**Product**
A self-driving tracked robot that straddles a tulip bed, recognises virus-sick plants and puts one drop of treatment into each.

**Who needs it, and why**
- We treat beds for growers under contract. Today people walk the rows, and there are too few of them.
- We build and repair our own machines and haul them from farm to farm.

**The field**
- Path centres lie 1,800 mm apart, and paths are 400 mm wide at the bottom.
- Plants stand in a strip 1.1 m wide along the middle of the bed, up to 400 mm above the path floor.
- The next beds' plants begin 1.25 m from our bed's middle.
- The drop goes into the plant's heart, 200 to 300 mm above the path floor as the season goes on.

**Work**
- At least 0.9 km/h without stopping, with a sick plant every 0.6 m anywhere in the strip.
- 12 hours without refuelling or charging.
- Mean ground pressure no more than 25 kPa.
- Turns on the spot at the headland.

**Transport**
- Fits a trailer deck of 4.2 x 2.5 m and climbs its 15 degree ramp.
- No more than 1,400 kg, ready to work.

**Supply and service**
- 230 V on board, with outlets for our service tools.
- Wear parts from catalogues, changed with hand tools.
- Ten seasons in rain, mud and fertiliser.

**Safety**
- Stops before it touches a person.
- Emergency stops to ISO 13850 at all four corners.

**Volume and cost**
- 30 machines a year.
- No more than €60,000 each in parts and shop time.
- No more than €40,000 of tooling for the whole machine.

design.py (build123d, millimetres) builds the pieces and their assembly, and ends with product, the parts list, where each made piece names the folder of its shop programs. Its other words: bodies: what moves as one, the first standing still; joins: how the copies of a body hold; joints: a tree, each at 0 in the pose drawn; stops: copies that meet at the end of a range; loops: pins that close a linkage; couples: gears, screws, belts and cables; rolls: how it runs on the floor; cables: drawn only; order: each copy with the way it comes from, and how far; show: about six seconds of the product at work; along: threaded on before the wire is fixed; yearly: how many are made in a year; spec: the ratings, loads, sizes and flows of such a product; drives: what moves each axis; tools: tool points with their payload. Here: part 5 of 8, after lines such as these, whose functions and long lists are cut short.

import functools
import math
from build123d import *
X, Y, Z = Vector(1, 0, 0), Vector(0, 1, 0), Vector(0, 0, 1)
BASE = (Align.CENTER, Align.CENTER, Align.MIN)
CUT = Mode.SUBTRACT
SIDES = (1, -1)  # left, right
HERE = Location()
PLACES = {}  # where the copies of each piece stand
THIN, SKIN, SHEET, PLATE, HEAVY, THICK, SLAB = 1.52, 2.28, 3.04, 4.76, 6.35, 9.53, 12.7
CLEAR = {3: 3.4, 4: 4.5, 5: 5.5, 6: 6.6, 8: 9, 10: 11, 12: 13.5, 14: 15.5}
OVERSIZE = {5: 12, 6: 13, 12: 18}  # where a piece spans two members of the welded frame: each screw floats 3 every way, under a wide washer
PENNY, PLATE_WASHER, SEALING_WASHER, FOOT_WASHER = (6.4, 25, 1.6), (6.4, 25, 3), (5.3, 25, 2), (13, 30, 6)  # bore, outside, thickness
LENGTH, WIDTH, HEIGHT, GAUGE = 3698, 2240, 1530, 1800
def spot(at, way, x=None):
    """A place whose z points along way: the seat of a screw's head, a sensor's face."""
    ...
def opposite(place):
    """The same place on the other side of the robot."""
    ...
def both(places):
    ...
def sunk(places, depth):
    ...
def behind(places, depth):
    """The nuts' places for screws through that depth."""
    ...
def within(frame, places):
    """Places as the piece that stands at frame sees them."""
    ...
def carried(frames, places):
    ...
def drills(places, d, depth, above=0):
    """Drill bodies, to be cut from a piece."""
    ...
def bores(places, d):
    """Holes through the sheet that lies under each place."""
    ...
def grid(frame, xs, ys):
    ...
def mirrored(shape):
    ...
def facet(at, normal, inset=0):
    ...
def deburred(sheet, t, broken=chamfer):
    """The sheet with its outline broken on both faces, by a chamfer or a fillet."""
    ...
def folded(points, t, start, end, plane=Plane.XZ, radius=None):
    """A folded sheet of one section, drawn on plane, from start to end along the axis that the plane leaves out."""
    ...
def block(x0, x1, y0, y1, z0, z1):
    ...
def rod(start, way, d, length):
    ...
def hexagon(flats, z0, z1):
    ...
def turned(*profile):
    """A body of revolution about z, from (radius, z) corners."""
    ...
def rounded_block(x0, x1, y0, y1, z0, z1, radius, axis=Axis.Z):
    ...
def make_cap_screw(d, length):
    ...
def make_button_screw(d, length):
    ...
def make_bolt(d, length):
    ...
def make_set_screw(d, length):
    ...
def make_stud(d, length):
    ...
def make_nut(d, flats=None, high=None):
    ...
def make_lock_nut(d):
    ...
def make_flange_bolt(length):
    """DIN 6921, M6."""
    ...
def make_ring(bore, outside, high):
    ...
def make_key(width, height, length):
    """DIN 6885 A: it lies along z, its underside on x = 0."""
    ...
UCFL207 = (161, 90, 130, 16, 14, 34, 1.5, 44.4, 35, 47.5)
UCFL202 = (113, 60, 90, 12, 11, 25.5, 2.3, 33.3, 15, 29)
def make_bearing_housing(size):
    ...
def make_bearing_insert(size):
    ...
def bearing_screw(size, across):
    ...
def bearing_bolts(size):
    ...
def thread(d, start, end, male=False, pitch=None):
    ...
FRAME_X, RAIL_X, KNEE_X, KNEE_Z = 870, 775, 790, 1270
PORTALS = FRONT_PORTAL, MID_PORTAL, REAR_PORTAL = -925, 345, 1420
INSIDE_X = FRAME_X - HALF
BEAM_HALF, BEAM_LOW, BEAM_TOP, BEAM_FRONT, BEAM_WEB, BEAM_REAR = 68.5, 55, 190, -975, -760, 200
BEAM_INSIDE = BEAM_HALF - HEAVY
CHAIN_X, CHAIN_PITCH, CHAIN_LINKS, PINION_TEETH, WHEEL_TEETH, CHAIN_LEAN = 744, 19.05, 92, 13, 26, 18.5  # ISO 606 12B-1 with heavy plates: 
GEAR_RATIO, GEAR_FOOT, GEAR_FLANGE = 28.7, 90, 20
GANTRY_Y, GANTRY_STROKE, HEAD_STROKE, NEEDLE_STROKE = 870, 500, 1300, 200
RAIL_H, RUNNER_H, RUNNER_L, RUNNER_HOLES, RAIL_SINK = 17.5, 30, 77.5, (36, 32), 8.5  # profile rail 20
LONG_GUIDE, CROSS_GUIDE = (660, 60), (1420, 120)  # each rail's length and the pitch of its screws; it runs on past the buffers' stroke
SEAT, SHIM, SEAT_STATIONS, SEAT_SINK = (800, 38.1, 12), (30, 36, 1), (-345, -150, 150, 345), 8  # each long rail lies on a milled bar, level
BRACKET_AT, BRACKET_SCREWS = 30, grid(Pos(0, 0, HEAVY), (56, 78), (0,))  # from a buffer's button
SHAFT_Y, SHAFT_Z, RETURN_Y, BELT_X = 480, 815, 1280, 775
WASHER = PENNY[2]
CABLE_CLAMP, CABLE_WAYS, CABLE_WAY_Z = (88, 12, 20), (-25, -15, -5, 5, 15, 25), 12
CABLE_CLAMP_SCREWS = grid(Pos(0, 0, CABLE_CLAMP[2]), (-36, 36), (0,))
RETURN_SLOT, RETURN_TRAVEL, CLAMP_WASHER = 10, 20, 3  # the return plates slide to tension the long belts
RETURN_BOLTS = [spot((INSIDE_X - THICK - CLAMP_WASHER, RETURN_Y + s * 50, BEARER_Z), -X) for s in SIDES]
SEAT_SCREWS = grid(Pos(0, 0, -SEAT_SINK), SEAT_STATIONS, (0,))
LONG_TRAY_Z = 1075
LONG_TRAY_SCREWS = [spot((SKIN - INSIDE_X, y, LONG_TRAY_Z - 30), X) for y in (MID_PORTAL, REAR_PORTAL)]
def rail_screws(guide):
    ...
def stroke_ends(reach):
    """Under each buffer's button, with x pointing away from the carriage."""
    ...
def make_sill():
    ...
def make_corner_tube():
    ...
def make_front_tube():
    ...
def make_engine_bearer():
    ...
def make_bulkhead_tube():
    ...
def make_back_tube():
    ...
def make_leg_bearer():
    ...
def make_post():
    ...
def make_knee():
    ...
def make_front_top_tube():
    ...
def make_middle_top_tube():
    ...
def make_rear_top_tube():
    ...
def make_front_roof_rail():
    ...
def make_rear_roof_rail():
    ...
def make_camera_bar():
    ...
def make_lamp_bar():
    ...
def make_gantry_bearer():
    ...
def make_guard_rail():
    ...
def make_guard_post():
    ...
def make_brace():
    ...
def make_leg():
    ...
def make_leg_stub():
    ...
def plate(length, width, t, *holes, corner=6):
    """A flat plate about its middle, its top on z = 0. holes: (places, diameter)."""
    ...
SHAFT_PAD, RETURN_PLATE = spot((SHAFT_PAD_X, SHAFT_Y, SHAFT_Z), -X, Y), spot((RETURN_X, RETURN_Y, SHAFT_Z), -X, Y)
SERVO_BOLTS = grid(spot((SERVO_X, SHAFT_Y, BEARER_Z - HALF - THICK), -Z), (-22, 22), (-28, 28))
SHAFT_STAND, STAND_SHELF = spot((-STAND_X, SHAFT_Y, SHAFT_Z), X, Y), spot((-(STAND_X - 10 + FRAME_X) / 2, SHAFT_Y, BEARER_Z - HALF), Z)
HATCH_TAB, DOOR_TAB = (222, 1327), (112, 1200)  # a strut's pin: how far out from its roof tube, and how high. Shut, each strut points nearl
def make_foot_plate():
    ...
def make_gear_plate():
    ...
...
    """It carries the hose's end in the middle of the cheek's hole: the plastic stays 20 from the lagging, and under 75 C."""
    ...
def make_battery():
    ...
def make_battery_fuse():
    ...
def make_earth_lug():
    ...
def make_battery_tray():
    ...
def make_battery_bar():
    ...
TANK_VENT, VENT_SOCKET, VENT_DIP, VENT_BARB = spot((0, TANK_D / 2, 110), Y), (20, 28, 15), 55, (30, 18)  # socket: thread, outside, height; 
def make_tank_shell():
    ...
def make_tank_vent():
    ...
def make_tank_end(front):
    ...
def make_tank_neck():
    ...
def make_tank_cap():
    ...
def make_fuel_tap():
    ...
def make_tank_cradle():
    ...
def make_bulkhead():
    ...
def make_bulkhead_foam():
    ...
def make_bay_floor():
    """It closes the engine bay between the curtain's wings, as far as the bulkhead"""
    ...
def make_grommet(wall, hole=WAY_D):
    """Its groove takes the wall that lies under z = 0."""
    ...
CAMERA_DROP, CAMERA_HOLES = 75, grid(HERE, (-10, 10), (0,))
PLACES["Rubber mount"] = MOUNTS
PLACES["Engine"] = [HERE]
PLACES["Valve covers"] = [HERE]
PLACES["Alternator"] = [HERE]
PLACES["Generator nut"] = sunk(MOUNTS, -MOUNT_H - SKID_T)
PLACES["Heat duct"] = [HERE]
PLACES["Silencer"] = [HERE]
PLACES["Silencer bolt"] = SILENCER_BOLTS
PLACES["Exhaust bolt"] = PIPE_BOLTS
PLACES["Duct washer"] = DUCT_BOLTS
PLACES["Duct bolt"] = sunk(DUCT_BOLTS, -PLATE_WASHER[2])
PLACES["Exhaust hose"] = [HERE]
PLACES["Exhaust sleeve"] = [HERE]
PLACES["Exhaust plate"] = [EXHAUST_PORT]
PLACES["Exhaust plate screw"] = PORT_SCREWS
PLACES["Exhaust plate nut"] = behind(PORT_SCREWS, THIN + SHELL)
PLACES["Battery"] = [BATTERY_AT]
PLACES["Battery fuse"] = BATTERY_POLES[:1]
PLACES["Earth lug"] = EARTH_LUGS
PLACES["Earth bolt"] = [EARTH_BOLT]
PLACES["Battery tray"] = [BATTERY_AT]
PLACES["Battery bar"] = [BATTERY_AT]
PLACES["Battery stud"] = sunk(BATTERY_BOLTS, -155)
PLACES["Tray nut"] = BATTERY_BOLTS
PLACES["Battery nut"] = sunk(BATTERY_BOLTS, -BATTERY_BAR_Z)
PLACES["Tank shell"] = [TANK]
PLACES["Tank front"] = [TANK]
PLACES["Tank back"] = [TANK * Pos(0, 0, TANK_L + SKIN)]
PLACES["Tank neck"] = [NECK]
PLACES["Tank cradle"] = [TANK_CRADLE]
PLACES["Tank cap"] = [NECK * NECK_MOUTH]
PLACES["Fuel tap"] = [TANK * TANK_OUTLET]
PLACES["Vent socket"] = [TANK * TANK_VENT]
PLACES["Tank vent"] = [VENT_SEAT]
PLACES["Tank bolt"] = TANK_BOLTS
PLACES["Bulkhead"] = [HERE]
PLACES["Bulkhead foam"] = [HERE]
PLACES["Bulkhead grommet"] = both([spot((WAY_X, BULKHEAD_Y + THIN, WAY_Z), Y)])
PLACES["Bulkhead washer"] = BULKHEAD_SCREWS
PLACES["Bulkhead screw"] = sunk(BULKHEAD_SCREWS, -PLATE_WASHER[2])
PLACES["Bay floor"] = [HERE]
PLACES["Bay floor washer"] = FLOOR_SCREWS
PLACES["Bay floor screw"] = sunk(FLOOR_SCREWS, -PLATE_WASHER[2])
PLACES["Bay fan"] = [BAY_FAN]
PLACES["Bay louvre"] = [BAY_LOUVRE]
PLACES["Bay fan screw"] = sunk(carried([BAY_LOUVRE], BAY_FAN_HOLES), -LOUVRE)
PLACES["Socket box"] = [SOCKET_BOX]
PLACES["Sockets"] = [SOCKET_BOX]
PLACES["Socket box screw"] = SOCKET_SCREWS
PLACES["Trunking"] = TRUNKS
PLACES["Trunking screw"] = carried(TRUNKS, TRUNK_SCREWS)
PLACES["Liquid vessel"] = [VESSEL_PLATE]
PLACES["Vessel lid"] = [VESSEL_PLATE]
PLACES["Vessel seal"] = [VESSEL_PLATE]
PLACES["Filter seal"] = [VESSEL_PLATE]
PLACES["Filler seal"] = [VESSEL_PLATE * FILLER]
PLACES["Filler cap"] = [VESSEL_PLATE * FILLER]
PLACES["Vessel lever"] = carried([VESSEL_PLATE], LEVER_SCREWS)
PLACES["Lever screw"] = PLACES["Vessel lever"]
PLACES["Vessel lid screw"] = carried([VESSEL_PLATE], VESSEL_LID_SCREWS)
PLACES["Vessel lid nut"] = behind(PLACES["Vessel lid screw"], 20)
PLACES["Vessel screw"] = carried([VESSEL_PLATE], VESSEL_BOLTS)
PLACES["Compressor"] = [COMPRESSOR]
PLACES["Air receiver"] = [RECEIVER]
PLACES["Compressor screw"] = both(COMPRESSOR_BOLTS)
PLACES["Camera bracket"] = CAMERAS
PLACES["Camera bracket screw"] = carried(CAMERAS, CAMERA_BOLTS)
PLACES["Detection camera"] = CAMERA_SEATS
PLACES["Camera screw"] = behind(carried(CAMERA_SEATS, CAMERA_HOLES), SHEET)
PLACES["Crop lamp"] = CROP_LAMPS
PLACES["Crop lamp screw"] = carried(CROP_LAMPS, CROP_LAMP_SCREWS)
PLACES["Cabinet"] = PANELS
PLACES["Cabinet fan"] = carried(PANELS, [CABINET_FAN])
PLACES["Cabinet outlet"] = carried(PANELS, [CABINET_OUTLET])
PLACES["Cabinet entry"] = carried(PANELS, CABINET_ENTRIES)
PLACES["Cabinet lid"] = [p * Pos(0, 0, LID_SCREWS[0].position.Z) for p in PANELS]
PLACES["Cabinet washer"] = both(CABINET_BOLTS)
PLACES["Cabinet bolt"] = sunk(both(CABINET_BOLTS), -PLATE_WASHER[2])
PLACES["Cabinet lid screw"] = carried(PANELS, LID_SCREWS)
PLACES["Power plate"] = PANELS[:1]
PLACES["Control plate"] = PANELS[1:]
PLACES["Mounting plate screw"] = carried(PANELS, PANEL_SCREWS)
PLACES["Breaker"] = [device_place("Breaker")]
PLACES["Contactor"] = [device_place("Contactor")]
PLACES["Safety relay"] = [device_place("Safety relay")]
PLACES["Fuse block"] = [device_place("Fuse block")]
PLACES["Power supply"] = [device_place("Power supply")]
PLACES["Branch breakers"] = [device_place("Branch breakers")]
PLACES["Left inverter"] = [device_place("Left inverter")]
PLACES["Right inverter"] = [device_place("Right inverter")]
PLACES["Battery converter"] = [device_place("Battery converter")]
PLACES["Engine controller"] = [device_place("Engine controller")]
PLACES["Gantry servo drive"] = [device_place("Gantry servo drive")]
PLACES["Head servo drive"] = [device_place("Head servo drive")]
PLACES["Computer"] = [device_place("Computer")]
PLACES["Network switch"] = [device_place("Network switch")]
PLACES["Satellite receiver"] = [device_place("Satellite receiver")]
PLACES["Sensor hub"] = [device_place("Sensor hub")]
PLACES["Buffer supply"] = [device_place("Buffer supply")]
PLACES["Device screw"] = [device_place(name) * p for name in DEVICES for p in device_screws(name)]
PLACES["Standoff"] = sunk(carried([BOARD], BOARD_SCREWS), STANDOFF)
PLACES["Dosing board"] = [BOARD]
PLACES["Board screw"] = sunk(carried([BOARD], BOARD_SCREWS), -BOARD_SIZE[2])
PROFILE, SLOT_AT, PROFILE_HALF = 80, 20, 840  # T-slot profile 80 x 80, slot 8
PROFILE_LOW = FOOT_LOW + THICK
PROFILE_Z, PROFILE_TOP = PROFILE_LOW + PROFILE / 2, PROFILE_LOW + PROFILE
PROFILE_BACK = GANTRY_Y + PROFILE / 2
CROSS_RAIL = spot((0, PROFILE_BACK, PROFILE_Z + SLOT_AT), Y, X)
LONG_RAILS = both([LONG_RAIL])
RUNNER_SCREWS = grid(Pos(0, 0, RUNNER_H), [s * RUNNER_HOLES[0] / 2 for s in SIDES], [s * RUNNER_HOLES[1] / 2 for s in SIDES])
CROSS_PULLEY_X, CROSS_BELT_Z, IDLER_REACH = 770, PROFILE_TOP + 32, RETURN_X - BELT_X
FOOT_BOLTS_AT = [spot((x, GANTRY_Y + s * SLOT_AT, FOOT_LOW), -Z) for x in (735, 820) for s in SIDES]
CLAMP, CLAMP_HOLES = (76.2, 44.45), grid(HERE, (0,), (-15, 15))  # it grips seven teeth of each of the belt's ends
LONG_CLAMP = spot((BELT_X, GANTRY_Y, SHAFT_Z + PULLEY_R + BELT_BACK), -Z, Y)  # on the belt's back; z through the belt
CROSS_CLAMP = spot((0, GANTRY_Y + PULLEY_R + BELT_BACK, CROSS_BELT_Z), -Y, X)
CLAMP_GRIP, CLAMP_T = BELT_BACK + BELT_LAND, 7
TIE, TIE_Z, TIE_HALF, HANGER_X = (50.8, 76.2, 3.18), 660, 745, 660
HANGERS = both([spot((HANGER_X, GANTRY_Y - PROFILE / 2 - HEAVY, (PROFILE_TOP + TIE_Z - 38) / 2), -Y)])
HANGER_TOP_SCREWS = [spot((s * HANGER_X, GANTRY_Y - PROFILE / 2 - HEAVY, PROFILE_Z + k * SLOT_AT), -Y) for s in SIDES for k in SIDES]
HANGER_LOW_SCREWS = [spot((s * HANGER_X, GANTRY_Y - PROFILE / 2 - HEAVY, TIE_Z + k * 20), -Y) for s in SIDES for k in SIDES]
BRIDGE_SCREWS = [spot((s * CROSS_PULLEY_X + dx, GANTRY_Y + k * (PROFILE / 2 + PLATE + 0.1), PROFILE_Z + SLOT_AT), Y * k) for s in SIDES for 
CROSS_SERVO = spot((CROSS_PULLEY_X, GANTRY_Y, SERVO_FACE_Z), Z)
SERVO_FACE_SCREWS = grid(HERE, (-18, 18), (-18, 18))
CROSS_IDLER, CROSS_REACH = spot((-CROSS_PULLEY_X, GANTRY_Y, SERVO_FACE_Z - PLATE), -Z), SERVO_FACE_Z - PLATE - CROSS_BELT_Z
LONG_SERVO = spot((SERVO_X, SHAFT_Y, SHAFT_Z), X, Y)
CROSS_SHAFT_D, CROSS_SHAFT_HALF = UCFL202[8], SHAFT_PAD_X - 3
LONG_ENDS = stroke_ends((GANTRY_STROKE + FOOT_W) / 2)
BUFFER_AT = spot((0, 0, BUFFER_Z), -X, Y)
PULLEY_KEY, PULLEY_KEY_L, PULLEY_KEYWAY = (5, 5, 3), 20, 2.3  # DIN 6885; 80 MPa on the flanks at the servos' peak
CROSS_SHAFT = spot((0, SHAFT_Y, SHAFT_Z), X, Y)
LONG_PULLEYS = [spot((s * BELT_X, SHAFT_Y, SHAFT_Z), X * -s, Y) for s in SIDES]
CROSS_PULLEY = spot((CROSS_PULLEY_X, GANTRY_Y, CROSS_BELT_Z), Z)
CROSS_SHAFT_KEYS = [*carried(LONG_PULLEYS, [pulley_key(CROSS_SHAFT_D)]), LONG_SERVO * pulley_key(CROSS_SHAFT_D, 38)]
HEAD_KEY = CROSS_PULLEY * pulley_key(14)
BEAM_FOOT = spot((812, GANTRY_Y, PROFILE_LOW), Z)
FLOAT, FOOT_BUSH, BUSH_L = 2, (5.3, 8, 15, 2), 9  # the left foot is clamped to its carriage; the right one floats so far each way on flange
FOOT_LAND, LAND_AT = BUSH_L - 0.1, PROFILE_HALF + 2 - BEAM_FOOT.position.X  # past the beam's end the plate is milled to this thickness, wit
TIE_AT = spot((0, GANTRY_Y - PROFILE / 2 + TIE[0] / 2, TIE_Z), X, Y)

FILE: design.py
def make_tie_beam():
    with BuildPart() as tie:
        with BuildSketch():
            Rectangle(*TIE[:2])
            Rectangle(TIE[0] - 2 * TIE[2], TIE[1] - 2 * TIE[2], mode=CUT)
        extrude(amount=TIE_HALF, both=True)
        add(drills(within(TIE_AT, HANGER_LOW_SCREWS), CLEAR[5], 20), mode=CUT)
    return tie.part


TIE_NUT_PLATES = both([spot((HANGER_X, GANTRY_Y - PROFILE / 2 + TIE[2], TIE_Z), -Y)])


def make_tie_nut_plate():
    return plate(30, 64, HEAVY, (within(TIE_NUT_PLATES[0], HANGER_LOW_SCREWS[:2]), 5))


def make_hanger():
    return plate(60, PROFILE_TOP - TIE_Z + 30, HEAVY, (within(HANGERS[0], HANGER_TOP_SCREWS[:2] + HANGER_LOW_SCREWS[:2]), CLEAR[5]))


# ---- The head: drawn with y from its back plate's rear face, x from its middle and z from the floor
HEAD = Pos(0, PROFILE_BACK + RUNNER_H + THICK, 0)
HEAD_HALF, HEAD_Z, CHEEK_DEPTH = 45, (580, 1180), 80
CHEEK_SCREWS = [spot((s * (HEAD_HALF + HEAVY), -THICK / 2, z), X * s) for s in SIDES for z in (620, 760, 940, 1140)]
CARRIER_AT, CARRIER_SIZE, LANCE_X, CYLINDER_X, NEEDLE_Y = 810, (76, 38, 31.75), 24, -24, 32
NEEDLE_RAIL = spot((0, 0, CARRIER_AT - NEEDLE_STROKE / 2), Y, Z)
MINI_L, MINI_H, MINI_RUNNER = NEEDLE_STROKE + 40, 13, 34.7  # miniature rail 12
MINI_SCREWS = grid(Pos(0, 0, 3.5), (-100, -25, 50), (0,))
MINI_RUNNER_AT = NEEDLE_RAIL * Pos(NEEDLE_STROKE / 2, 0, 0)
MINI_RUNNER_SCREWS = grid(Pos(0, 0, MINI_H), (-7.5, 7.5), (-10, 10))
CARRIER_PLACE = Pos(0, MINI_H + CARRIER_SIZE[1] / 2, CARRIER_AT + CARRIER_SIZE[2] / 2)
CYLINDER_Z = 872
CYLINDER = spot((CYLINDER_X, NEEDLE_Y, CYLINDER_Z + SHEET), Z)  # on its bracket
CYLINDER_SCREWS = [spot((x, SHEET, CYLINDER_Z - 20), Y) for x in (-36, -4)]
LANCE_D, VALVE_TOP, NEEDLE_TIP = 9.525, 545, 400  # as set for young plants, whose hearts stand about 200 above the furrow
LANCE_SCREW = spot((CARRIER_SIZE[0] / 2, NEEDLE_Y, CARRIER_AT), X)
HOOD_Z, HOOD_DEPTH = (960, 1170), 140
HOOD_SCREWS = [spot((s * (HEAD_HALF + HEAVY + THIN), CHEEK_DEPTH - 25, z), X * s) for s in SIDES for z in (990, 1130)]
HEAD_CAMERA = spot((0, HOOD_DEPTH, HOOD_Z[0] + 90), -Y)
AIR_VALVE = spot((20, 0, 1090), Y, Z)
AIR_VALVE_SCREWS = grid(Pos(0, 0, 18), (-15, 15), (0,))
HEAD_CLAMP = spot((0, -THICK / 2, HEAD_Z[1]), Z)
BACK_PLATE = spot((0, 0, sum(HEAD_Z) / 2), Y, -X)


def on_head(places):
    return carried([HEAD], places)


def make_head_plate():
    at = lambda places: within(BACK_PLATE, places)
    with BuildPart() as back:
        add(plate(2 * HEAD_HALF, HEAD_Z[1] - HEAD_Z[0], THICK, (at(within(HEAD, carried([CROSS_RAIL], RUNNER_SCREWS))), CLEAR[5]), (at(within(HEAD, carried([CROSS_CLAMP], CLAMP_HOLES)) + CYLINDER_SCREWS), 5),
                  (at(carried([NEEDLE_RAIL], MINI_SCREWS)), 3), (at(carried([AIR_VALVE], AIR_VALVE_SCREWS)), 4), (at(within(HEAD, DRAG_SCREWS[2:])), CLEAR[4]), corner=2))
        add(drills(at(sunk(CHEEK_SCREWS, HEAVY) + sunk(carried([HEAD_CLAMP], CABLE_CLAMP_SCREWS), CABLE_CLAMP[2])), 4, 14), mode=CUT)
    return back.part


HEAD_CHEEK = spot((HEAD_HALF + HEAVY, CHEEK_DEPTH / 2 - THICK, sum(HEAD_Z) / 2), X, Y)


def make_head_cheek():
    return plate(CHEEK_DEPTH + 6, HEAD_Z[1] - HEAD_Z[0], HEAVY, (within(HEAD_CHEEK, CHEEK_SCREWS[:4]), CLEAR[4]), (within(HEAD_CHEEK, HOOD_SCREWS[:2]), 4))


def make_mini_rail():
    with BuildPart() as rail:
        with BuildSketch(Plane.YZ):
            Polygon((-6, 0), (6, 0), (6, 4), (5, 5.5), (6, 7), (6, 8), (-6, 8), (-6, 7), (-5, 5.5), (-6, 4), align=None)
        extrude(amount=MINI_L / 2, both=True)
        add([*drills(MINI_SCREWS, 3.5, 8), *drills(MINI_SCREWS, 6, 0, 8)], mode=CUT)
    return rail.part


def make_mini_runner():
    with BuildPart() as runner:
        add(block(-MINI_RUNNER / 2, MINI_RUNNER / 2, -13.5, 13.5, 3, MINI_H))
        with BuildSketch(Plane.YZ):
            Polygon((-6.1, 0), (6.1, 0), (6.1, 4), (5.1, 5.5), (6.1, 7), (6.1, 8.1), (-6.1, 8.1), (-6.1, 7), (-5.1, 5.5), (-6.1, 4), align=None)
        extrude(amount=MINI_RUNNER, both=True, mode=CUT)
        add(drills(MINI_RUNNER_SCREWS, 3, 4.5), mode=CUT)
    return runner.part


CARRIER_FLOOR, CARRIER_CORNER, CARRIER_BORE, LANCE_HOLE = 6.5, 5, 6.5, 9.6
CARRIER_SCREWS = sunk(carried([MINI_RUNNER_AT], MINI_RUNNER_SCREWS), -CARRIER_FLOOR)


def make_needle_carrier():
    at = lambda places: within(CARRIER_PLACE, places)
    with BuildPart() as carrier:
        with BuildSketch():
            RectangleRounded(*CARRIER_SIZE[:2], CARRIER_CORNER)
            with Locations((CYLINDER_X, 0)):
                Circle(4, mode=CUT)
            with Locations((LANCE_X, 0)):
                Circle(LANCE_HOLE / 2, mode=CUT)
        extrude(amount=-CARRIER_SIZE[2])
        add([*drills(at(CARRIER_SCREWS), CLEAR[3], 8), *drills(at(CARRIER_SCREWS), CARRIER_BORE, 0, 40), *drills(at([LANCE_SCREW]), 5, CARRIER_SIZE[0] / 2 - LANCE_X)], mode=CUT)
    return carrier.part


def make_cylinder_bracket():
    """It ends beside the cylinder, so that lance, union and hose run past it in the open."""
    with BuildPart() as bracket:
        add(folded([(NEEDLE_Y + 22, CYLINDER_Z + SHEET), (0, CYLINDER_Z + SHEET), (0, CYLINDER_Z - 32)], SHEET, 2 - HEAD_HALF, 3, Plane.YZ))
        add([*bores([CYLINDER], 22.5), *bores(CYLINDER_SCREWS, CLEAR[5])], mode=CUT)
    return bracket.part


PISTON_TOP = NEEDLE_STROKE + 40


def make_cylinder_barrel():
    """ISO 6432, 20 x 200; its nose M22 x 1.5 points down."""
    top = PISTON_TOP + 22
    return turned((4.05, -20), (11, -20), (11, 0), (13.5, 0), (13.5, 24), (10.7, 24), (10.7, top - 24), (13.5, top - 24), (13.5, top), (0, top), (0, PISTON_TOP), (10, PISTON_TOP), (10, 20), (4.05, 20))


def make_cylinder_rod():
    end = CARRIER_AT - CYLINDER.position.Z
    return turned((0, end), (4, end), (4, PISTON_TOP - 20), (9.95, PISTON_TOP - 20), (9.95, PISTON_TOP), (0, PISTON_TOP))


LANCE_L, LANCE_WALL = 350, 1.5  # it can be set 130 higher in the carrier for a crop in flower, or 35 lower
UNION_GRIP, UNION_L = 16, 38


def make_lance():
    return make_ring(LANCE_D - 2 * LANCE_WALL, LANCE_D, LANCE_L)


def make_lance_union():
    """Its origin is the floor of the socket that takes the lance; the hose comes in from above"""
    top = UNION_L - UNION_GRIP
    with BuildPart() as union:
        add([hexagon(16, -UNION_GRIP, -4), rod((0, 0, -4), Z, 12, 16), hexagon(14, 12, top)])
        add([rod((0, 0, 0), -Z, LANCE_D, UNION_GRIP), rod((0, 0, 0), Z, 4, top), rod((0, 0, 6), Z, 6, top)], mode=CUT)
    return union.part


def make_dosing_valve():
    """Its origin is the floor of its compression fitting."""
    with BuildPart() as valve:
        add([turned((0, -66), (7, -66), (7, -54), (10, -50), (10, -12), (6, -8), (6, 0), (0, 0)), hexagon(16, -2, 14)])
        add([rod((0, 0, 0), Z, LANCE_D, 14), rod((0, 0, -66), Z, 6, 8)], mode=CUT)
    return valve.part


def make_needle():
    length = VALVE_TOP - 66 - NEEDLE_TIP
    with BuildPart() as needle:
        add([rod((0, 0, 0), Z, 6, 6), hexagon(10, -8, 0), rod((0, 0, 0), -Z, 2.1, length)])
        Hole(0.6)
        split(bisect_by=facet((0, 0, 2 - length), (0.87, 0, 0.5)))  # the bevel
    return needle.part


def make_hood():
    x = HEAD_HALF + HEAVY
    with BuildPart() as hood:
        add(folded([(-x, CHEEK_DEPTH - 38), (-x, HOOD_DEPTH), (x, HOOD_DEPTH), (x, CHEEK_DEPTH - 38)], THIN, *HOOD_Z, Plane.XY))
        add([*bores(HOOD_SCREWS, CLEAR[4]), *bores(behind(carried([HEAD_CAMERA], CAMERA_HOLES), THIN), CLEAR[4])], mode=CUT)
    return hood.part


def make_air_valve():
    with BuildPart() as valve:
        add([block(-30, 30, -14, 14, 0, 18), rounded_block(30, 70, -11, 11, 0, 28, 3, Axis.X)])
        add(drills(AIR_VALVE_SCREWS, CLEAR[4], 18), mode=CUT)
    return valve.part


def make_cable_clamp():
    """It takes the leads from the energy chain onto the head."""
    length, width, height = CABLE_CLAMP
    with BuildPart() as clamp:
        Box(*CABLE_CLAMP, align=BASE)
        add([*(rod((x, -width, CABLE_WAY_Z), Y, 6.4, 2 * width) for x in CABLE_WAYS), *drills(CABLE_CLAMP_SCREWS, CLEAR[4], height)], mode=CUT)
    return clamp.part


# ---- Two energy chains carry the leads and hoses to gantry and head. A chain's place: on its tray under the fixed end, x away from the loop.
DRAG_W, DRAG_H, DRAG_WALL, DRAG_PITCH, DRAG_END, DRAG_CAP, DRAG_CHEEK = 63, 25, 4, 30, 20, 14, 6
DRAG_HALF = DRAG_W / 2 + 0.1 + DRAG_CHEEK
PROFILE_FRONT, CROSS_TRAY_Z, CROSS_TRAY_HALF = GANTRY_Y - PROFILE / 2, CROSS_BELT_Z + 31, 620
LONG_DRAG = (spot((-FRAME_X - 10, PROFILE_FRONT + DRAG_END, LONG_TRAY_Z), Z, -Y), 75, GANTRY_STROKE / 4 + 20)  # place, radius, straight length
CROSS_DRAG = (Pos(0, PROFILE_BACK + RUNNER_H - DRAG_HALF, CROSS_TRAY_Z), 60, HEAD_STROKE / 4 + 20)
DRAG_ENDS = [place * Pos(0, 0, DRAG_H + 2 * radius + 0.1) for place, radius, _ in (LONG_DRAG, CROSS_DRAG)]
DRAG_HOLES = behind(grid(HERE, (8,), (-15, 15)), 0)
DRAG_FACE_HOLES, DRAG_SIDE_HOLES = [spot((DRAG_END, s * 15, DRAG_CAP / 2), X) for s in SIDES], [spot((s * 12, DRAG_HALF, DRAG_CAP / 2), Y) for s in SIDES]
DRAG_SCREWS = sunk(carried(DRAG_ENDS[:1], DRAG_FACE_HOLES) + carried(DRAG_ENDS[1:], DRAG_SIDE_HOLES), -THICK)
CROSS_TRAY_SCREWS = [spot((x, PROFILE_FRONT - SKIN, PROFILE_Z + SLOT_AT), -Y) for x in (-560, 0, 560)]
ARM_X, ARM_W = 15 - PROFILE_HALF, 26
ARM_SCREWS = [spot((ARM_X, PROFILE_FRONT - THICK, PROFILE_Z + s * SLOT_AT), -Y) for s in SIDES]


def make_energy_chain(drag):
    _, radius, straight = drag
    with BuildPart() as chain:
        for wall, mode in ((0, Mode.ADD), (DRAG_WALL, CUT)):
            with BuildSketch(Plane.XZ):
                with Locations((0, radius + DRAG_H / 2)):
                    SlotCenterToCenter(2 * straight, 2 * (radius - wall) + DRAG_H)
                    SlotCenterToCenter(2 * straight, 2 * (radius + wall) - DRAG_H, mode=CUT)
            extrude(amount=DRAG_W / 2 - wall, both=True, mode=mode)
        split(bisect_by=Plane.YZ.offset(DRAG_END), keep=Keep.BOTTOM)
        with Locations(*[(-DRAG_PITCH * k, 0, 0) for k in range(1, int(straight / DRAG_PITCH) + 1)]):  # between the cross bars
            Box(DRAG_PITCH / 2, DRAG_W - 2 * DRAG_WALL, 2 * (radius + DRAG_H), align=BASE, mode=CUT)
        add(drills(DRAG_HOLES, 4, DRAG_WALL), mode=CUT)
    return chain.part


def make_chain_end():
    """The moving end's link, a cap with two cheeks."""
    with BuildPart() as end:
        add(block(-DRAG_END, DRAG_END, -DRAG_HALF, DRAG_HALF, 2 - DRAG_H, DRAG_CAP))
        add([block(-DRAG_END, DRAG_END, DRAG_CHEEK - DRAG_HALF, DRAG_HALF - DRAG_CHEEK, -DRAG_H, 0), *drills(DRAG_FACE_HOLES + DRAG_SIDE_HOLES, 4, 12)], mode=CUT)
    return end.part


def make_long_tray():
    floor, lip = LONG_TRAY_Z - SKIN, LONG_DRAG[0].position.X - DRAG_HALF
    with BuildPart() as tray:
        add(folded([(lip, floor + 22), (lip, floor), (-INSIDE_X, floor), (-INSIDE_X, floor - 43)], SKIN, MID_PORTAL - 20, REAR_PORTAL + 20))
        add([block(-WIDTH, 0, y - 55, y + 55, floor - 12, HEIGHT) for y in (MID_PORTAL, REAR_PORTAL)], mode=CUT)
        add([*bores(LONG_TRAY_SCREWS, OVERSIZE[6]), *bores(sunk(carried([LONG_DRAG[0]], DRAG_HOLES), -SKIN), CLEAR[4])], mode=CUT)
    return tray.part


def make_cross_tray():
    """It also covers the cross belt."""
    floor = CROSS_TRAY_Z - SKIN
    with BuildPart() as tray:
        add(folded([(PROFILE_FRONT, PROFILE_Z + 8), (PROFILE_FRONT, floor), (CROSS_DRAG[0].position.Y + DRAG_W / 2, floor)], SKIN, -CROSS_TRAY_HALF, CROSS_TRAY_HALF, Plane.YZ))
        add([*bores(CROSS_TRAY_SCREWS, CLEAR[5]), *bores(sunk(carried([CROSS_DRAG[0]], DRAG_HOLES), -SKIN), CLEAR[4])], mode=CUT)
    return tray.part


def make_chain_arm():
    """Drawn as (x, z). It stands on the beam's front face and tows the long chain."""
    inner, outer, tip, low, over = ARM_X + ARM_W / 2, ARM_X - ARM_W / 2, DRAG_ENDS[0].position.X - 26, PROFILE_LOW + 8, DRAG_ENDS[0].position.Z + 1
    with BuildPart() as arm:
        with BuildSketch():
            Polygon((outer, low), (inner, low), (inner, over + ARM_W), (tip, over + ARM_W), (tip, over), (outer, over), align=None)
            fillet(vertices(), 4)
        extrude(amount=THICK)
        for screws, d in ((ARM_SCREWS, 5), (DRAG_SCREWS[:2], 4)):
            with Locations(*[(p.position.X, p.position.Z) for p in screws]):
                Hole(CLEAR[d] / 2)
    return arm.part


STROKE_ENDS = carried(LONG_RAILS, LONG_ENDS) + carried([Pos(0, 0, -2 * SLOT_AT) * CROSS_RAIL], stroke_ends(HEAD_STROKE / 2 + HEAD_HALF + HEAVY))
SHAFT_BEARINGS = [SHAFT_PAD * Rot(0, 0, 180), opposite(SHAFT_PAD), SHAFT_STAND * Rot(0, 0, 180)]  # their set screws lie opposite the keyway
IDLER_STUDS = both([RETURN_PLATE])
CLAMPS = [*both([LONG_CLAMP]), CROSS_CLAMP]
CLAMP_SCREWS = grid(Pos(0, 0, CLAMP_GRIP + CLAMP_T), (0,), [p.position.Y for p in CLAMP_HOLES])
along_x = lambda places: [spot(p.position, Plane(p).z_dir, X) for p in places]
SLOT_NUTS = along_x([*sunk(carried([CROSS_RAIL], rail_screws(CROSS_GUIDE)), RAIL_H - RAIL_SINK), *sunk(carried(STROKE_ENDS[4:], BRACKET_SCREWS) + HANGER_TOP_SCREWS, HEAVY), *sunk(both(FOOT_BOLTS_AT) + ARM_SCREWS, THICK),
                     *sunk(BRIDGE_SCREWS, PLATE + 0.1), *sunk(CROSS_TRAY_SCREWS, SKIN)])
LONG_RAIL_NAME, CROSS_RAIL_NAME, MINI_NAME = (f"profile rail and carriage {size}, {length:.0f} long" for size, length in (("20", LONG_GUIDE[0]), ("20", CROSS_GUIDE[0]), ("miniature 12", MINI_L)))

PLACES["Seat shim"] = sunk(carried(LONG_RAILS, SEAT_SCREWS), SEAT[2] + SHIM[2] - SEAT_SINK)
PLACES["Rail seat"] = LONG_RAILS
PLACES["Seat washer"] = carried(LONG_RAILS, SEAT_SCREWS)
PLACES["Seat screw"] = sunk(PLACES["Seat washer"], -WASHER)
PLACES["Long rail"] = LONG_RAILS
PLACES["Long runner"] = LONG_RAILS
PLACES["Long rail screw"] = carried(LONG_RAILS, rail_screws(LONG_GUIDE))
PLACES["Buffer bracket"] = STROKE_ENDS
PLACES["Buffer bracket screw"] = carried(STROKE_ENDS, BRACKET_SCREWS)
PLACES["End buffer"] = carried(STROKE_ENDS, [BUFFER_AT])
PLACES["Buffer nut"] = carried(PLACES["End buffer"], [*sunk([HERE], BRACKET_AT), *behind([HERE], BRACKET_AT + HEAVY)])
PLACES["Cross shaft"] = [CROSS_SHAFT]
PLACES["Pulley key"] = [*CROSS_SHAFT_KEYS, HEAD_KEY]
PLACES["Shaft bearing housing"] = SHAFT_BEARINGS
PLACES["Shaft bearing insert"] = SHAFT_BEARINGS
PLACES["Shaft bearing set screw"] = carried(SHAFT_BEARINGS, [bearing_screw(UCFL202, CROSS_SHAFT_D + 12)])
PLACES["Shaft bearing washer"] = carried(SHAFT_BEARINGS, bearing_bolts(UCFL202))
PLACES["Shaft bearing bolt"] = sunk(PLACES["Shaft bearing washer"], -2)
PLACES["Long pulley"] = LONG_PULLEYS
PLACES["Cross pulley"] = [CROSS_PULLEY]
PLACES["Pulley set screw"] = carried(PLACES["Pulley key"], [spot((PULLEY_KEY[1] + 8, 0, 6), X)])
PLACES["Return plate"] = IDLER_STUDS
PLACES["Return washer"] = sunk(both(RETURN_BOLTS), CLAMP_WASHER)
PLACES["Return bolt"] = both(RETURN_BOLTS)
PLACES["Idler stud"] = IDLER_STUDS
PLACES["Idler pulley"] = sunk(IDLER_STUDS, -IDLER_REACH)
PLACES["Head idler stud"] = [CROSS_IDLER]
PLACES["Head idler nut"] = behind([CROSS_IDLER], PLATE)
PLACES["Head idler pulley"] = sunk([CROSS_IDLER], -CROSS_REACH)
PLACES["Long belt"] = [spot((s * BELT_X, SHAFT_Y, SHAFT_Z), X, Y) for s in SIDES]
PLACES["Cross belt"] = [Pos(-CROSS_PULLEY_X, GANTRY_Y, CROSS_BELT_Z)]
PLACES["Gantry servo"] = [LONG_SERVO]
PLACES["Gantry servo output"] = [LONG_SERVO]
PLACES["Gantry servo screw"] = SERVO_BOLTS
PLACES["Gantry beam"] = [spot((0, GANTRY_Y, PROFILE_Z), X, Y)]
PLACES["Slot nut"] = SLOT_NUTS
PLACES["Beam foot"] = [BEAM_FOOT, opposite(BEAM_FOOT) * Rot(0, 0, 180)]
PLACES["Beam foot screw"] = both(FOOT_BOLTS_AT)
PLACES["Foot washer"] = sunk(carried(LONG_RAILS[:1], RUNNER_SCREWS), -FOOT_LAND)
PLACES["Foot bush"] = carried(LONG_RAILS[1:], RUNNER_SCREWS)
PLACES["Long runner screw"] = sunk(PLACES["Foot washer"] + sunk(PLACES["Foot bush"], -BUSH_L), -FOOT_BUSH[3])
PLACES["Long clamp block"] = CLAMPS[:2]
PLACES["Cross clamp block"] = CLAMPS[2:]
PLACES["Belt clamp"] = CLAMPS
PLACES["Long clamp screw"] = carried(CLAMPS[:2], CLAMP_SCREWS)
PLACES["Cross clamp screw"] = carried(CLAMPS[2:], CLAMP_SCREWS)
PLACES["Tie beam"] = [TIE_AT]
PLACES["Tie hanger"] = HANGERS
PLACES["Tie nut plate"] = TIE_NUT_PLATES
PLACES["Hanger screw"] = HANGER_TOP_SCREWS + HANGER_LOW_SCREWS
PLACES["Cross rail"] = [CROSS_RAIL]
PLACES["Cross runner"] = [CROSS_RAIL]
PLACES["Cross rail screw"] = carried([CROSS_RAIL], rail_screws(CROSS_GUIDE))
PLACES["Servo bridge"] = [Pos(CROSS_SERVO.position)]
PLACES["Idler bridge"] = [Pos(CROSS_IDLER.position + Z * PLATE)]
PLACES["Bridge screw"] = BRIDGE_SCREWS
PLACES["Head servo"] = [CROSS_SERVO]
PLACES["Head servo output"] = [CROSS_SERVO]
PLACES["Head servo screw"] = behind(carried([CROSS_SERVO], SERVO_FACE_SCREWS), PLATE)
PLACES["Head plate"] = on_head([BACK_PLATE])
PLACES["Head runner screw"] = sunk(carried([CROSS_RAIL], RUNNER_SCREWS), -THICK)
PLACES["Left head cheek"] = [HEAD * HEAD_CHEEK]
PLACES["Right head cheek"] = [opposite(HEAD * HEAD_CHEEK)]
PLACES["Head cheek screw"] = on_head(CHEEK_SCREWS)
PLACES["Needle rail"] = on_head([NEEDLE_RAIL])
PLACES["Needle runner"] = on_head([MINI_RUNNER_AT])
PLACES["Needle rail screw"] = on_head(carried([NEEDLE_RAIL], MINI_SCREWS))
PLACES["Needle carrier"] = on_head([CARRIER_PLACE])
PLACES["Carrier screw"] = on_head(CARRIER_SCREWS)
PLACES["Cylinder bracket"] = [HEAD]
PLACES["Cylinder bracket screw"] = on_head(CYLINDER_SCREWS)
PLACES["Cylinder barrel"] = on_head([CYLINDER])
PLACES["Cylinder rod"] = on_head([CYLINDER])
PLACES["Rod nut"] = on_head([Pos(CYLINDER_X, NEEDLE_Y, CARRIER_PLACE.position.Z)])
PLACES["Cylinder nut"] = on_head(behind([CYLINDER], SHEET))
PLACES["Lance"] = on_head([Pos(LANCE_X, CARRIER_PLACE.position.Y, VALVE_TOP)])
PLACES["Lance set screw"] = on_head([Pos(LANCE_X + LANCE_D / 2 + 8 - CARRIER_SIZE[0] / 2, 0, 0) * LANCE_SCREW])
PLACES["Dosing valve"] = PLACES["Lance"]
PLACES["Lance union"] = sunk(PLACES["Lance"], -LANCE_L)
PLACES["Needle"] = sunk(PLACES["Lance"], 66)
PLACES["Camera hood"] = [HEAD]
PLACES["Hood screw"] = on_head(HOOD_SCREWS)
PLACES["Treatment camera"] = on_head([HEAD_CAMERA])
PLACES["Treatment camera screw"] = on_head(behind(carried([HEAD_CAMERA], CAMERA_HOLES), THIN))
PLACES["Long tray"] = [HERE]
PLACES["Long tray washer"] = LONG_TRAY_SCREWS
PLACES["Long tray screw"] = sunk(LONG_TRAY_SCREWS, -PLATE_WASHER[2])
PLACES["Cross tray"] = [HERE]
PLACES["Cross tray screw"] = CROSS_TRAY_SCREWS
PLACES["Long energy chain"] = [LONG_DRAG[0]]
PLACES["Long chain end"] = DRAG_ENDS[:1]
PLACES["Cross energy chain"] = [CROSS_DRAG[0]]
PLACES["Cross chain end"] = DRAG_ENDS[1:]
PLACES["Energy chain screw"] = sunk(carried([LONG_DRAG[0], CROSS_DRAG[0]], DRAG_HOLES), -SKIN)
PLACES["Chain end screw"] = DRAG_SCREWS
PLACES["Chain arm"] = [spot((0, PROFILE_FRONT, 0), -Y)]
PLACES["Chain arm screw"] = ARM_SCREWS
PLACES["Cable clamp"] = [HEAD * HEAD_CLAMP]
PLACES["Cable clamp screw"] = carried(PLACES["Cable clamp"], CABLE_CLAMP_SCREWS)
PLACES["Air valve"] = on_head([AIR_VALVE])
PLACES["Air valve screw"] = on_head(carried([AIR_VALVE], AIR_VALVE_SCREWS))


# ================================================================ Materials and bought units
GALVANISED = {"material": "mild steel S235", "finish": "zinc steel"}
STRONG_STEEL = {"material": "structural steel S355", "finish": "zinc steel"}
ZINC_PLATED = {"material": "mild steel S235", "finish": "zinc steel"}
ZINC_SHEET = {"material": "galvanised steel DX51D", "finish": "zinc steel"}
DARK_STEEL = {"material": "mild steel S235", "finish": "#232b36 paint"}
HUB_STEEL = {"material": "structural steel S355", "finish": "#55595e paint"}
WEAR_STEEL = {"material": "wear steel 450 HB", "finish": "#55595e paint"}
TURNED = SHAFT_STEEL = {"material": "steel C45", "finish": "zinc steel"}
STAINLESS = {"material": "stainless steel 304", "finish": "stainless steel"}
FORMED = {"material": "ASA", "finish": "#f1f3f6 plastic"}
WHITE_SHEET = {"material": "aluminium 5052-H32", "finish": "#f1f3f6 paint"}
NAVY_SHEET = {"material": "aluminium 5052-H32", "finish": "#1d2740 paint"}
NAVY_STEEL = {"material": "steel DC01", "finish": "#1d2740 paint"}
DARK_SHEET = {"material": "aluminium 5052-H32", "finish": "#3a4248 paint"}
BARE_ALUMINIUM = {"material": "aluminium 5052-H32", "finish": "aluminium"}
ANODISED = ANODISED_BAR = {"material": "aluminium 6061-T6", "finish": "aluminium"}
EXTRUDED = {"material": "aluminium 6063-T6", "finish": "aluminium"}
BLACK_TUBE = {"material": "aluminium 6063-T6", "finish": "black paint"}
CURTAIN = {"material": "rubber EPDM", "finish": "black rubber"}
GREY_RUBBER = {"material": "rubber EPDM", "finish": "#74777c rubber"}
FOAM = {"material": "foam", "finish": "#3b3b3d plastic"}
GEARBOX_NAME = f"in-line helical gearbox {GEAR_RATIO}:1, 400 N m, shaft 35 x 70, foot mounted, for IEC 90 B5"
PINION_NAME = "finished-bore chain pinion 12B-1 Z13, hardened, long hub, bore 35 with keyway and set screw"
MOTOR_NAME = "brake motor IEC 90S B5, 1.1 kW, 1420 rpm, 230 V, with 10 N m spring brake 24 V and encoder"
LONG_SERVO_NAME = "servo motor 230 V 400 W with absolute encoder on a keyed hollow-shaft bevel gear 5:1"
CROSS_SERVO_NAME = "servo motor 230 V 400 W with absolute encoder and planetary gear 5:1, keyed shaft 14"
IDLER_NAME, HEAD_IDLER_NAME = (f"idler pulley HTD 5M, 30 teeth, on two ball bearings with {length} stud M8" for length in ("long", "short"))
CYLINDER_NAME = "round air cylinder ISO 6432, 20 x 200, with two reed switches"
LONG_DRAG_NAME, CROSS_DRAG_NAME = (f"energy chain 55 x 17 inside, radius {drag[1]}, for {stroke} of travel, with end links and threaded inserts" for drag, stroke in ((LONG_DRAG, GANTRY_STROKE), (CROSS_DRAG, HEAD_STROKE)))
MODEM_NAME = "outdoor mobile router with aerial, 24 V 6 W"
FILLER_NAME = "weld-on filler neck 57, angled, with sealed screw cap"
CABINET_NAME = "steel enclosure 880 x 560 x 230 with filter fan 24 V 5 W, outlet filter and three sealed split cable entries, IP54"
SOCKET_NAME = "socket box 230 V, IEC 60309: inlet 32 A, two outlets 16 A behind their own breaker with earth-fault protection"


def bought(name, finish, grams, material="steel", threads=()):
    return {"bought": name, "finish": finish, "grams": grams, "material": material, **({"threads": list(threads)} if threads else {})}


def flange_bolt(length):
    return bought(f"hex flange bolt M6 x {length}, class 8.8, zinc plated, DIN 6921", "zinc steel", 5 + length / 5, "steel", [thread(6, (0, 0, 0), (0, 0, -length), True)])


PENNY_WASHER = bought("large washer penny M6 x 25", "stainless steel", 6)
THICK_WASHER = bought("thick large washer M6, 6.4 x 25 x 3, 200 HV", "stainless steel", 11)


def copies(name, piece):
    return [place * piece for place in PLACES[name]]


if __name__ == "__main__":
    assembly = Compound(children=[
        *copies("Left sill", make_sill()),  # Left sill
        *copies("Right sill", mirrored(make_sill())),  # Right sill
        *copies("Corner tube", make_corner_tube()),  # Corner tube
        *copies("Front tube", make_front_tube()),  # Front tube
        *copies("Engine bearer", make_engine_bearer()),  # Engine bearer
        *copies("Bulkhead tube", make_bulkhead_tube()),  # Bulkhead tube
        *copies("Back tube", make_back_tube()),  # Back tube
        *copies("Leg bearer", make_leg_bearer()),  # Leg bearer
        *copies("Post", make_post()),  # Post
        *copies("Knee", make_knee()),  # Knee
        *copies("Front top tube", make_front_top_tube()),  # Front top tube
        *copies("Middle top tube", make_middle_top_tube()),  # Middle top tube
        *copies("Rear top tube", make_rear_top_tube()),  # Rear top tube
        *copies("Left front roof rail", make_front_roof_rail()),  # Left front roof rail
        *copies("Right front roof rail", mirrored(make_front_roof_rail())),  # Right front roof rail
        *copies("Rear roof rail", make_rear_roof_rail()),  # Rear roof rail
        *copies("Camera bar", make_camera_bar()),  # Camera bar
        *copies("Lamp bar", make_lamp_bar()),  # Lamp bar
        *copies("Gantry bearer", make_gantry_bearer()),  # Gantry bearer
        *copies("Guard rail", make_guard_rail()),  # Guard rail
        *copies("Guard post", make_guard_post()),  # Guard post
        *copies("Left brace", make_brace()),  # Left brace
        *copies("Right brace", mirrored(make_brace())),  # Right brace
        *copies("Leg", make_leg()),  # Leg
        *copies("Leg stub", make_leg_stub()),  # Leg stub
        *copies("Foot plate", make_foot_plate()),  # Foot plate
        *copies("Gear plate", make_gear_plate()),  # Gear plate
        *copies("Vessel plate", make_vessel_plate()),  # Vessel plate
        *copies("Shaft pad", make_shaft_pad()),  # Shaft pad
        *copies("Mount pad", make_mount_pad()),  # Mount pad
        *copies("Servo shelf", make_servo_shelf()),  # Servo shelf
        *copies("Stand shelf", make_stand_shelf()),  # Stand shelf
        *copies("Shaft stand", make_shaft_stand()),  # Shaft stand
        *copies("Socket hanger", make_socket_hanger()),  # Socket hanger
        *copies("Apron rail", deburred(make_apron_rail(), HEAVY)),  # Apron rail
        *copies("Curtain rail", make_curtain_rail()),  # Curtain rail
        *copies("Door keeper", make_door_keeper()),  # Door keeper
        *copies("Rubber track", make_rubber_track()),  # Rubber track
        *copies("Track beam", deburred(make_track_beam(), HEAVY)),  # Track beam
        *copies("Beam pad", make_beam_pad()),  # Beam pad
        *copies("Ear doubler", make_ear_doubler()),  # Ear doubler
        *copies("Carrier ear", make_carrier_ear()),  # Carrier ear
        *copies("Tension sleeve", make_tension_sleeve()),  # Tension sleeve
        *copies("Tension nut plate", make_tension_nut_plate()),  # Tension nut plate
        *copies("Tension slide", make_tension_slide()),  # Tension slide
        *copies("Fork web", make_fork_web()),  # Fork web
        *copies("Fork cheek", make_fork_cheek()),  # Fork cheek
        *copies("Tension bolt", make_bolt(20, 130)),  # Tension bolt
        *copies("Tension lock nut", make_nut(20)),  # Tension lock nut
        *copies("Slide screw", make_bolt(8, SLIDE_SCREW_L)),  # Slide screw
        *copies("Slide lock nut", make_nut(8)),  # Slide lock nut
        *copies("Roller", make_roller()),  # Roller
        *copies("Idler", make_idler()),  # Idler
        *copies("Axle", make_axle()),  # Axle
        *copies("Carrier axle", make_carrier_axle()),  # Carrier axle
        *copies("Wheel bearing inner", make_ring(BEARING[0], BEARING[1], BEARING[3])),  # Wheel bearing inner

        *copies("Wheel bearing outer", make_ring(BEARING[1] + 0.1, BEARING[2], BEARING[3])),  # Wheel bearing outer
        *copies("Wheel seal", make_wheel_seal()),  # Wheel seal
        *copies("Axle spacer", make_axle_spacer(BEAM_INSIDE)),  # Axle spacer
        *copies("Carrier spacer", make_axle_spacer(BEAM_HALF)),  # Carrier spacer
        *copies("Axle shim", make_ring(*AXLE_SHIM)),  # Axle shim
        *copies("Axle nut", make_lock_nut(16)),  # Axle nut
        *copies("Drive bearing housing", make_bearing_housing(UCFL207)),  # Drive bearing housing
        *copies("Drive bearing insert", make_bearing_insert(UCFL207)),  # Drive bearing insert
        *copies("Drive bearing set screw", make_set_screw(5, 6)),  # Drive bearing set screw
        *copies("Drive bearing bolt", make_bolt(14, 50)),  # Drive bearing bolt
        *copies("Drive bearing nut", make_lock_nut(14)),  # Drive bearing nut
        *copies("Drive shaft", make_drive_shaft()),  # Drive shaft
        *copies("Hub", make_hub()),  # Hub
        *copies("Hub set screw", make_set_screw(6, 12)),  # Hub set screw
        *copies("Track sprocket", make_track_sprocket()),  # Track sprocket
        *copies("Sprocket spacer", make_sprocket_spacer()),  # Sprocket spacer
        *copies("Shaft key", make_key(*KEY[:2], KEY_L)),  # Shaft key
        *copies("Pinion key", make_key(*KEY[:2], PINION_KEY_L)),  # Pinion key
        *copies("Chain wheel", make_plate_wheel(WHEEL_TEETH, HUB_D + 0.1, 0)),  # Chain wheel
        *copies("Left pinion", make_pinion(-CHAIN_PHASE["pinion"])),  # Left pinion
        *copies("Right pinion", make_pinion(CHAIN_PHASE["pinion"])),  # Right pinion
        *copies("Pinion set screw", make_set_screw(6, 12)),  # Pinion set screw
        *copies("Roller chain", make_roller_chain()),  # Roller chain
        *copies("Gearbox", make_gearbox()),  # Gearbox
        *copies("Gearbox output", make_gearbox_output()),  # Gearbox output
        *copies("Gearbox input", make_gearbox_input()),  # Gearbox input
        *copies("Motor stator", make_motor_stator()),  # Motor stator
        *copies("Motor rotor", make_motor_rotor()),  # Motor rotor
        *copies("Motor brake", make_motor_brake()),  # Motor brake
        *copies("Motor encoder", make_motor_encoder()),  # Motor encoder
        *copies("Motor cowl", make_motor_cowl()),  # Motor cowl
        *copies("Motor bolt", make_bolt(10, 25)),  # Motor bolt
        *copies("Gear stud", make_stud(12, 100)),  # Gear stud
        *copies("Gear stud nut", make_nut(12)),  # Gear stud nut
        *copies("Gear lower nut", make_nut(12)),  # Gear lower nut
        *copies("Gear upper nut", make_lock_nut(12)),  # Gear upper nut
        *copies("Foot plate washer", make_ring(*FOOT_WASHER)),  # Foot plate washer
        *copies("Foot bolt", make_bolt(12, 30)),  # Foot bolt
        *copies("Nose cap", make_nose_cap()),  # Nose cap
        *copies("Left cheek", make_left_cheek()),  # Left cheek
        *copies("Right cheek", make_right_cheek()),  # Right cheek
        *copies("Left rear cover", make_rear_cover()),  # Left rear cover
        *copies("Right rear cover", mirrored(make_rear_cover())),  # Right rear cover
        *copies("Seam strip", make_seam_strip()),  # Seam strip
        *copies("Cap bracket", make_cap_bracket()),  # Cap bracket
        *copies("Cheek bracket", make_cheek_bracket()),  # Cheek bracket
        *copies("Front cover bracket", make_cover_bracket(0)),  # Front cover bracket
        *copies("Rear cover bracket", make_cover_bracket(1)),  # Rear cover bracket
        *copies("Nose bolt", make_flange_bolt(12)),  # Nose bolt
        *copies("Cover bolt", make_flange_bolt(12)),  # Cover bolt
        *copies("Hatch", deburred(make_hatch(), SKIN, fillet)),  # Hatch
        *copies("Hatch seal", make_hatch_seal()),  # Hatch seal
        *copies("Hatch foam", make_hatch_foam()),  # Hatch foam
        *copies("Left door", deburred(make_side_door(), SKIN)),  # Left door
        *copies("Right door", deburred(mirrored(make_side_door()), SKIN)),  # Right door
        *copies("Back door", deburred(make_back_door(), SKIN)),  # Back door
        *copies("Front roof", deburred(make_roof(0), SKIN)),  # Front roof
        *copies("Middle roof", deburred(make_roof(1), SKIN)),  # Middle roof
        *copies("Rear roof", deburred(make_roof(2), SKIN)),  # Rear roof
        *copies("Roof washer", make_ring(*SEALING_WASHER)),  # Roof washer
        *copies("Roof screw", make_button_screw(5, 12)),  # Roof screw
        *copies("Roof grommet", make_grommet(SKIN, ROOF_HOLE)),  # Roof grommet
        *copies("Roof seal", make_roof_seal()),  # Roof seal
        *copies("Eave seal", make_eave_seal()),  # Eave seal
        *copies("Hinge fixed leaf", make_leaf(False)),  # Hinge fixed leaf
        *copies("Hinge free leaf", make_leaf(True)),  # Hinge free leaf
        *copies("Hinge packer", make_hinge_packer()),  # Hinge packer
        *copies("Hinge screw", make_button_screw(5, 16)),  # Hinge screw
        *copies("Leaf screw", make_button_screw(5, 12)),  # Leaf screw
        *copies("Leaf nut", make_lock_nut(5)),  # Leaf nut
        *copies("Latch dish", make_latch_dish()),  # Latch dish
        *copies("Latch handle", make_latch_handle()),  # Latch handle
        *copies("Latch screw", make_button_screw(4, 12)),  # Latch screw
        *copies("Latch nut", make_lock_nut(4)),  # Latch nut
        *copies("Hatch keeper", make_hatch_keeper()),  # Hatch keeper
        *copies("Back keeper", make_back_keeper()),  # Back keeper
        *copies("Door switch", make_door_switch()),  # Door switch
        *copies("Door switch screw", make_cap_screw(4, 16)),  # Door switch screw
        *copies("Hatch strut tab", make_strut_tab(*HATCH_TAB)),  # Hatch strut tab
        *copies("Door strut tab", make_strut_tab(*DOOR_TAB)),  # Door strut tab
        *copies("Hatch rib", make_hatch_rib()),  # Hatch rib
        *copies("Door rib", make_side_door_rib()),  # Door rib
        *copies("Back door rib", make_back_door_rib()),  # Back door rib
        *copies("Hatch strut tube", make_strut_tube()),  # Hatch strut tube
        *copies("Hatch strut rod", make_strut_rod()),  # Hatch strut rod
        *copies("Door strut tube", make_strut_tube()),  # Door strut tube
        *copies("Door strut rod", make_strut_rod()),  # Door strut rod
        *copies("Strut pin", make_shoulder_screw()),  # Strut pin
        *copies("Bumper band", deburred(make_bumper_band(), SHEET)),  # Bumper band
        *copies("Bumper shelf", make_bumper_shelf()),  # Bumper shelf
        *copies("Bumper ledge", make_bumper_ledge()),  # Bumper ledge
        *copies("Bumper pad", make_bumper_pad()),  # Bumper pad
        *copies("Bumper bolt", make_flange_bolt(12)),  # Bumper bolt
        *copies("Rear bumper", deburred(make_rear_bumper(), SHEET)),  # Rear bumper
        *copies("Rear bumper bolt", make_flange_bolt(12)),  # Rear bumper bolt
        *copies("Front curtain", make_front_curtain()),  # Front curtain
        *copies("Rear curtain", make_rear_curtain()),  # Rear curtain
        *copies("Curtain washer", make_ring(*PENNY)),  # Curtain washer
        *copies("Curtain screw", make_button_screw(6, 12)),  # Curtain screw
        *copies("Skirt hanger", make_skirt_hanger()),  # Skirt hanger
        *copies("Left skirt", make_skirt()),  # Left skirt
        *copies("Right skirt", make_skirt()),  # Right skirt
        *copies("Skirt washer", make_ring(*PENNY)),  # Skirt washer
        *copies("Skirt screw", make_button_screw(6, 16)),  # Skirt screw
        *copies("Skirt nut", make_lock_nut(6)),  # Skirt nut
        *copies("Left crop guard", deburred(make_crop_guard(), THIN)),  # Left crop guard
        *copies("Right crop guard", deburred(mirrored(make_crop_guard()), THIN)),  # Right crop guard
        *copies("Guard washer", make_ring(*PLATE_WASHER)),  # Guard washer
        *copies("Guard screw", make_button_screw(6, 12)),  # Guard screw
        *copies("Ultrasonic sensor", make_sonar()),  # Ultrasonic sensor
        *copies("Sensor nut", make_nut(18, 24, 5)),  # Sensor nut
        *copies("Stop button", make_stop_button()),  # Stop button
        *copies("Stop button nut", make_nut(22, 27, 6)),  # Stop button nut
        *copies("Start button", make_start_button()),  # Start button
        *copies("Key switch", make_key_switch()),  # Key switch
        *copies("Start button nut", make_nut(22, 27, 6)),  # Start button nut
        *copies("Light strip", make_light_strip()),  # Light strip
        *copies("Light screw", make_button_screw(4, 20)),  # Light screw
        *copies("Light nut", make_lock_nut(4)),  # Light nut
        *copies("Modem", make_modem()),  # Modem
        *copies("Modem aerial", make_modem_aerial()),  # Modem aerial
        *copies("Satellite aerial", make_satellite_aerial()),  # Satellite aerial
        *copies("Aerial screw", make_button_screw(4, 12)),  # Aerial screw
        *copies("Aerial nut", make_lock_nut(4)),  # Aerial nut
        *copies("Rubber mount", make_rubber_mount()),  # Rubber mount
        *copies("Engine", make_engine()),  # Engine
        *copies("Valve covers", make_valve_covers()),  # Valve covers
        *copies("Alternator", make_alternator()),  # Alternator
        *copies("Generator nut", make_lock_nut(8)),  # Generator nut
        *copies("Heat duct", make_heat_duct()),  # Heat duct
        *copies("Silencer", make_silencer()),  # Silencer
        *copies("Silencer bolt", make_bolt(6, 10)),  # Silencer bolt
        *copies("Exhaust bolt", make_bolt(6, 16)),  # Exhaust bolt
        *copies("Duct washer", make_ring(*PLATE_WASHER)),  # Duct washer
        *copies("Duct bolt", make_bolt(6, 12)),  # Duct bolt
        *copies("Exhaust hose", make_exhaust_hose()),  # Exhaust hose
        *copies("Exhaust sleeve", make_exhaust_sleeve()),  # Exhaust sleeve
        *copies("Exhaust plate", make_exhaust_plate()),  # Exhaust plate
        *copies("Exhaust plate screw", make_button_screw(5, 16)),  # Exhaust plate screw
        *copies("Exhaust plate nut", make_lock_nut(5)),  # Exhaust plate nut
        *copies("Battery", make_battery()),  # Battery
        *copies("Battery fuse", make_battery_fuse()),  # Battery fuse
        *copies("Earth lug", make_earth_lug()),  # Earth lug
        *copies("Earth bolt", make_flange_bolt(12)),  # Earth bolt
        *copies("Battery tray", make_battery_tray()),  # Battery tray
        *copies("Battery bar", make_battery_bar()),  # Battery bar
        *copies("Battery stud", make_stud(6, 170)),  # Battery stud
        *copies("Tray nut", make_nut(6)),  # Tray nut
        *copies("Battery nut", make_lock_nut(6)),  # Battery nut
        *copies("Tank shell", make_tank_shell()),  # Tank shell
        *copies("Tank front", make_tank_end(True)),  # Tank front
        *copies("Tank back", make_tank_end(False)),  # Tank back
        *copies("Tank neck", make_tank_neck()),  # Tank neck
        *copies("Tank cradle", make_tank_cradle()),  # Tank cradle
        *copies("Tank cap", make_tank_cap()),  # Tank cap
        *copies("Fuel tap", make_fuel_tap()),  # Fuel tap
        *copies("Vent socket", make_ring(*VENT_SOCKET)),  # Vent socket
        *copies("Tank vent", make_tank_vent()),  # Tank vent
        *copies("Tank bolt", make_flange_bolt(12)),  # Tank bolt
        *copies("Bulkhead", deburred(make_bulkhead(), THIN)),  # Bulkhead
        *copies("Bulkhead foam", make_bulkhead_foam()),  # Bulkhead foam
        *copies("Bulkhead grommet", make_grommet(THIN)),  # Bulkhead grommet
        *copies("Bulkhead washer", make_ring(*PLATE_WASHER)),  # Bulkhead washer
        *copies("Bulkhead screw", make_button_screw(6, 12)),  # Bulkhead screw
        *copies("Bay floor", deburred(make_bay_floor(), THIN)),  # Bay floor
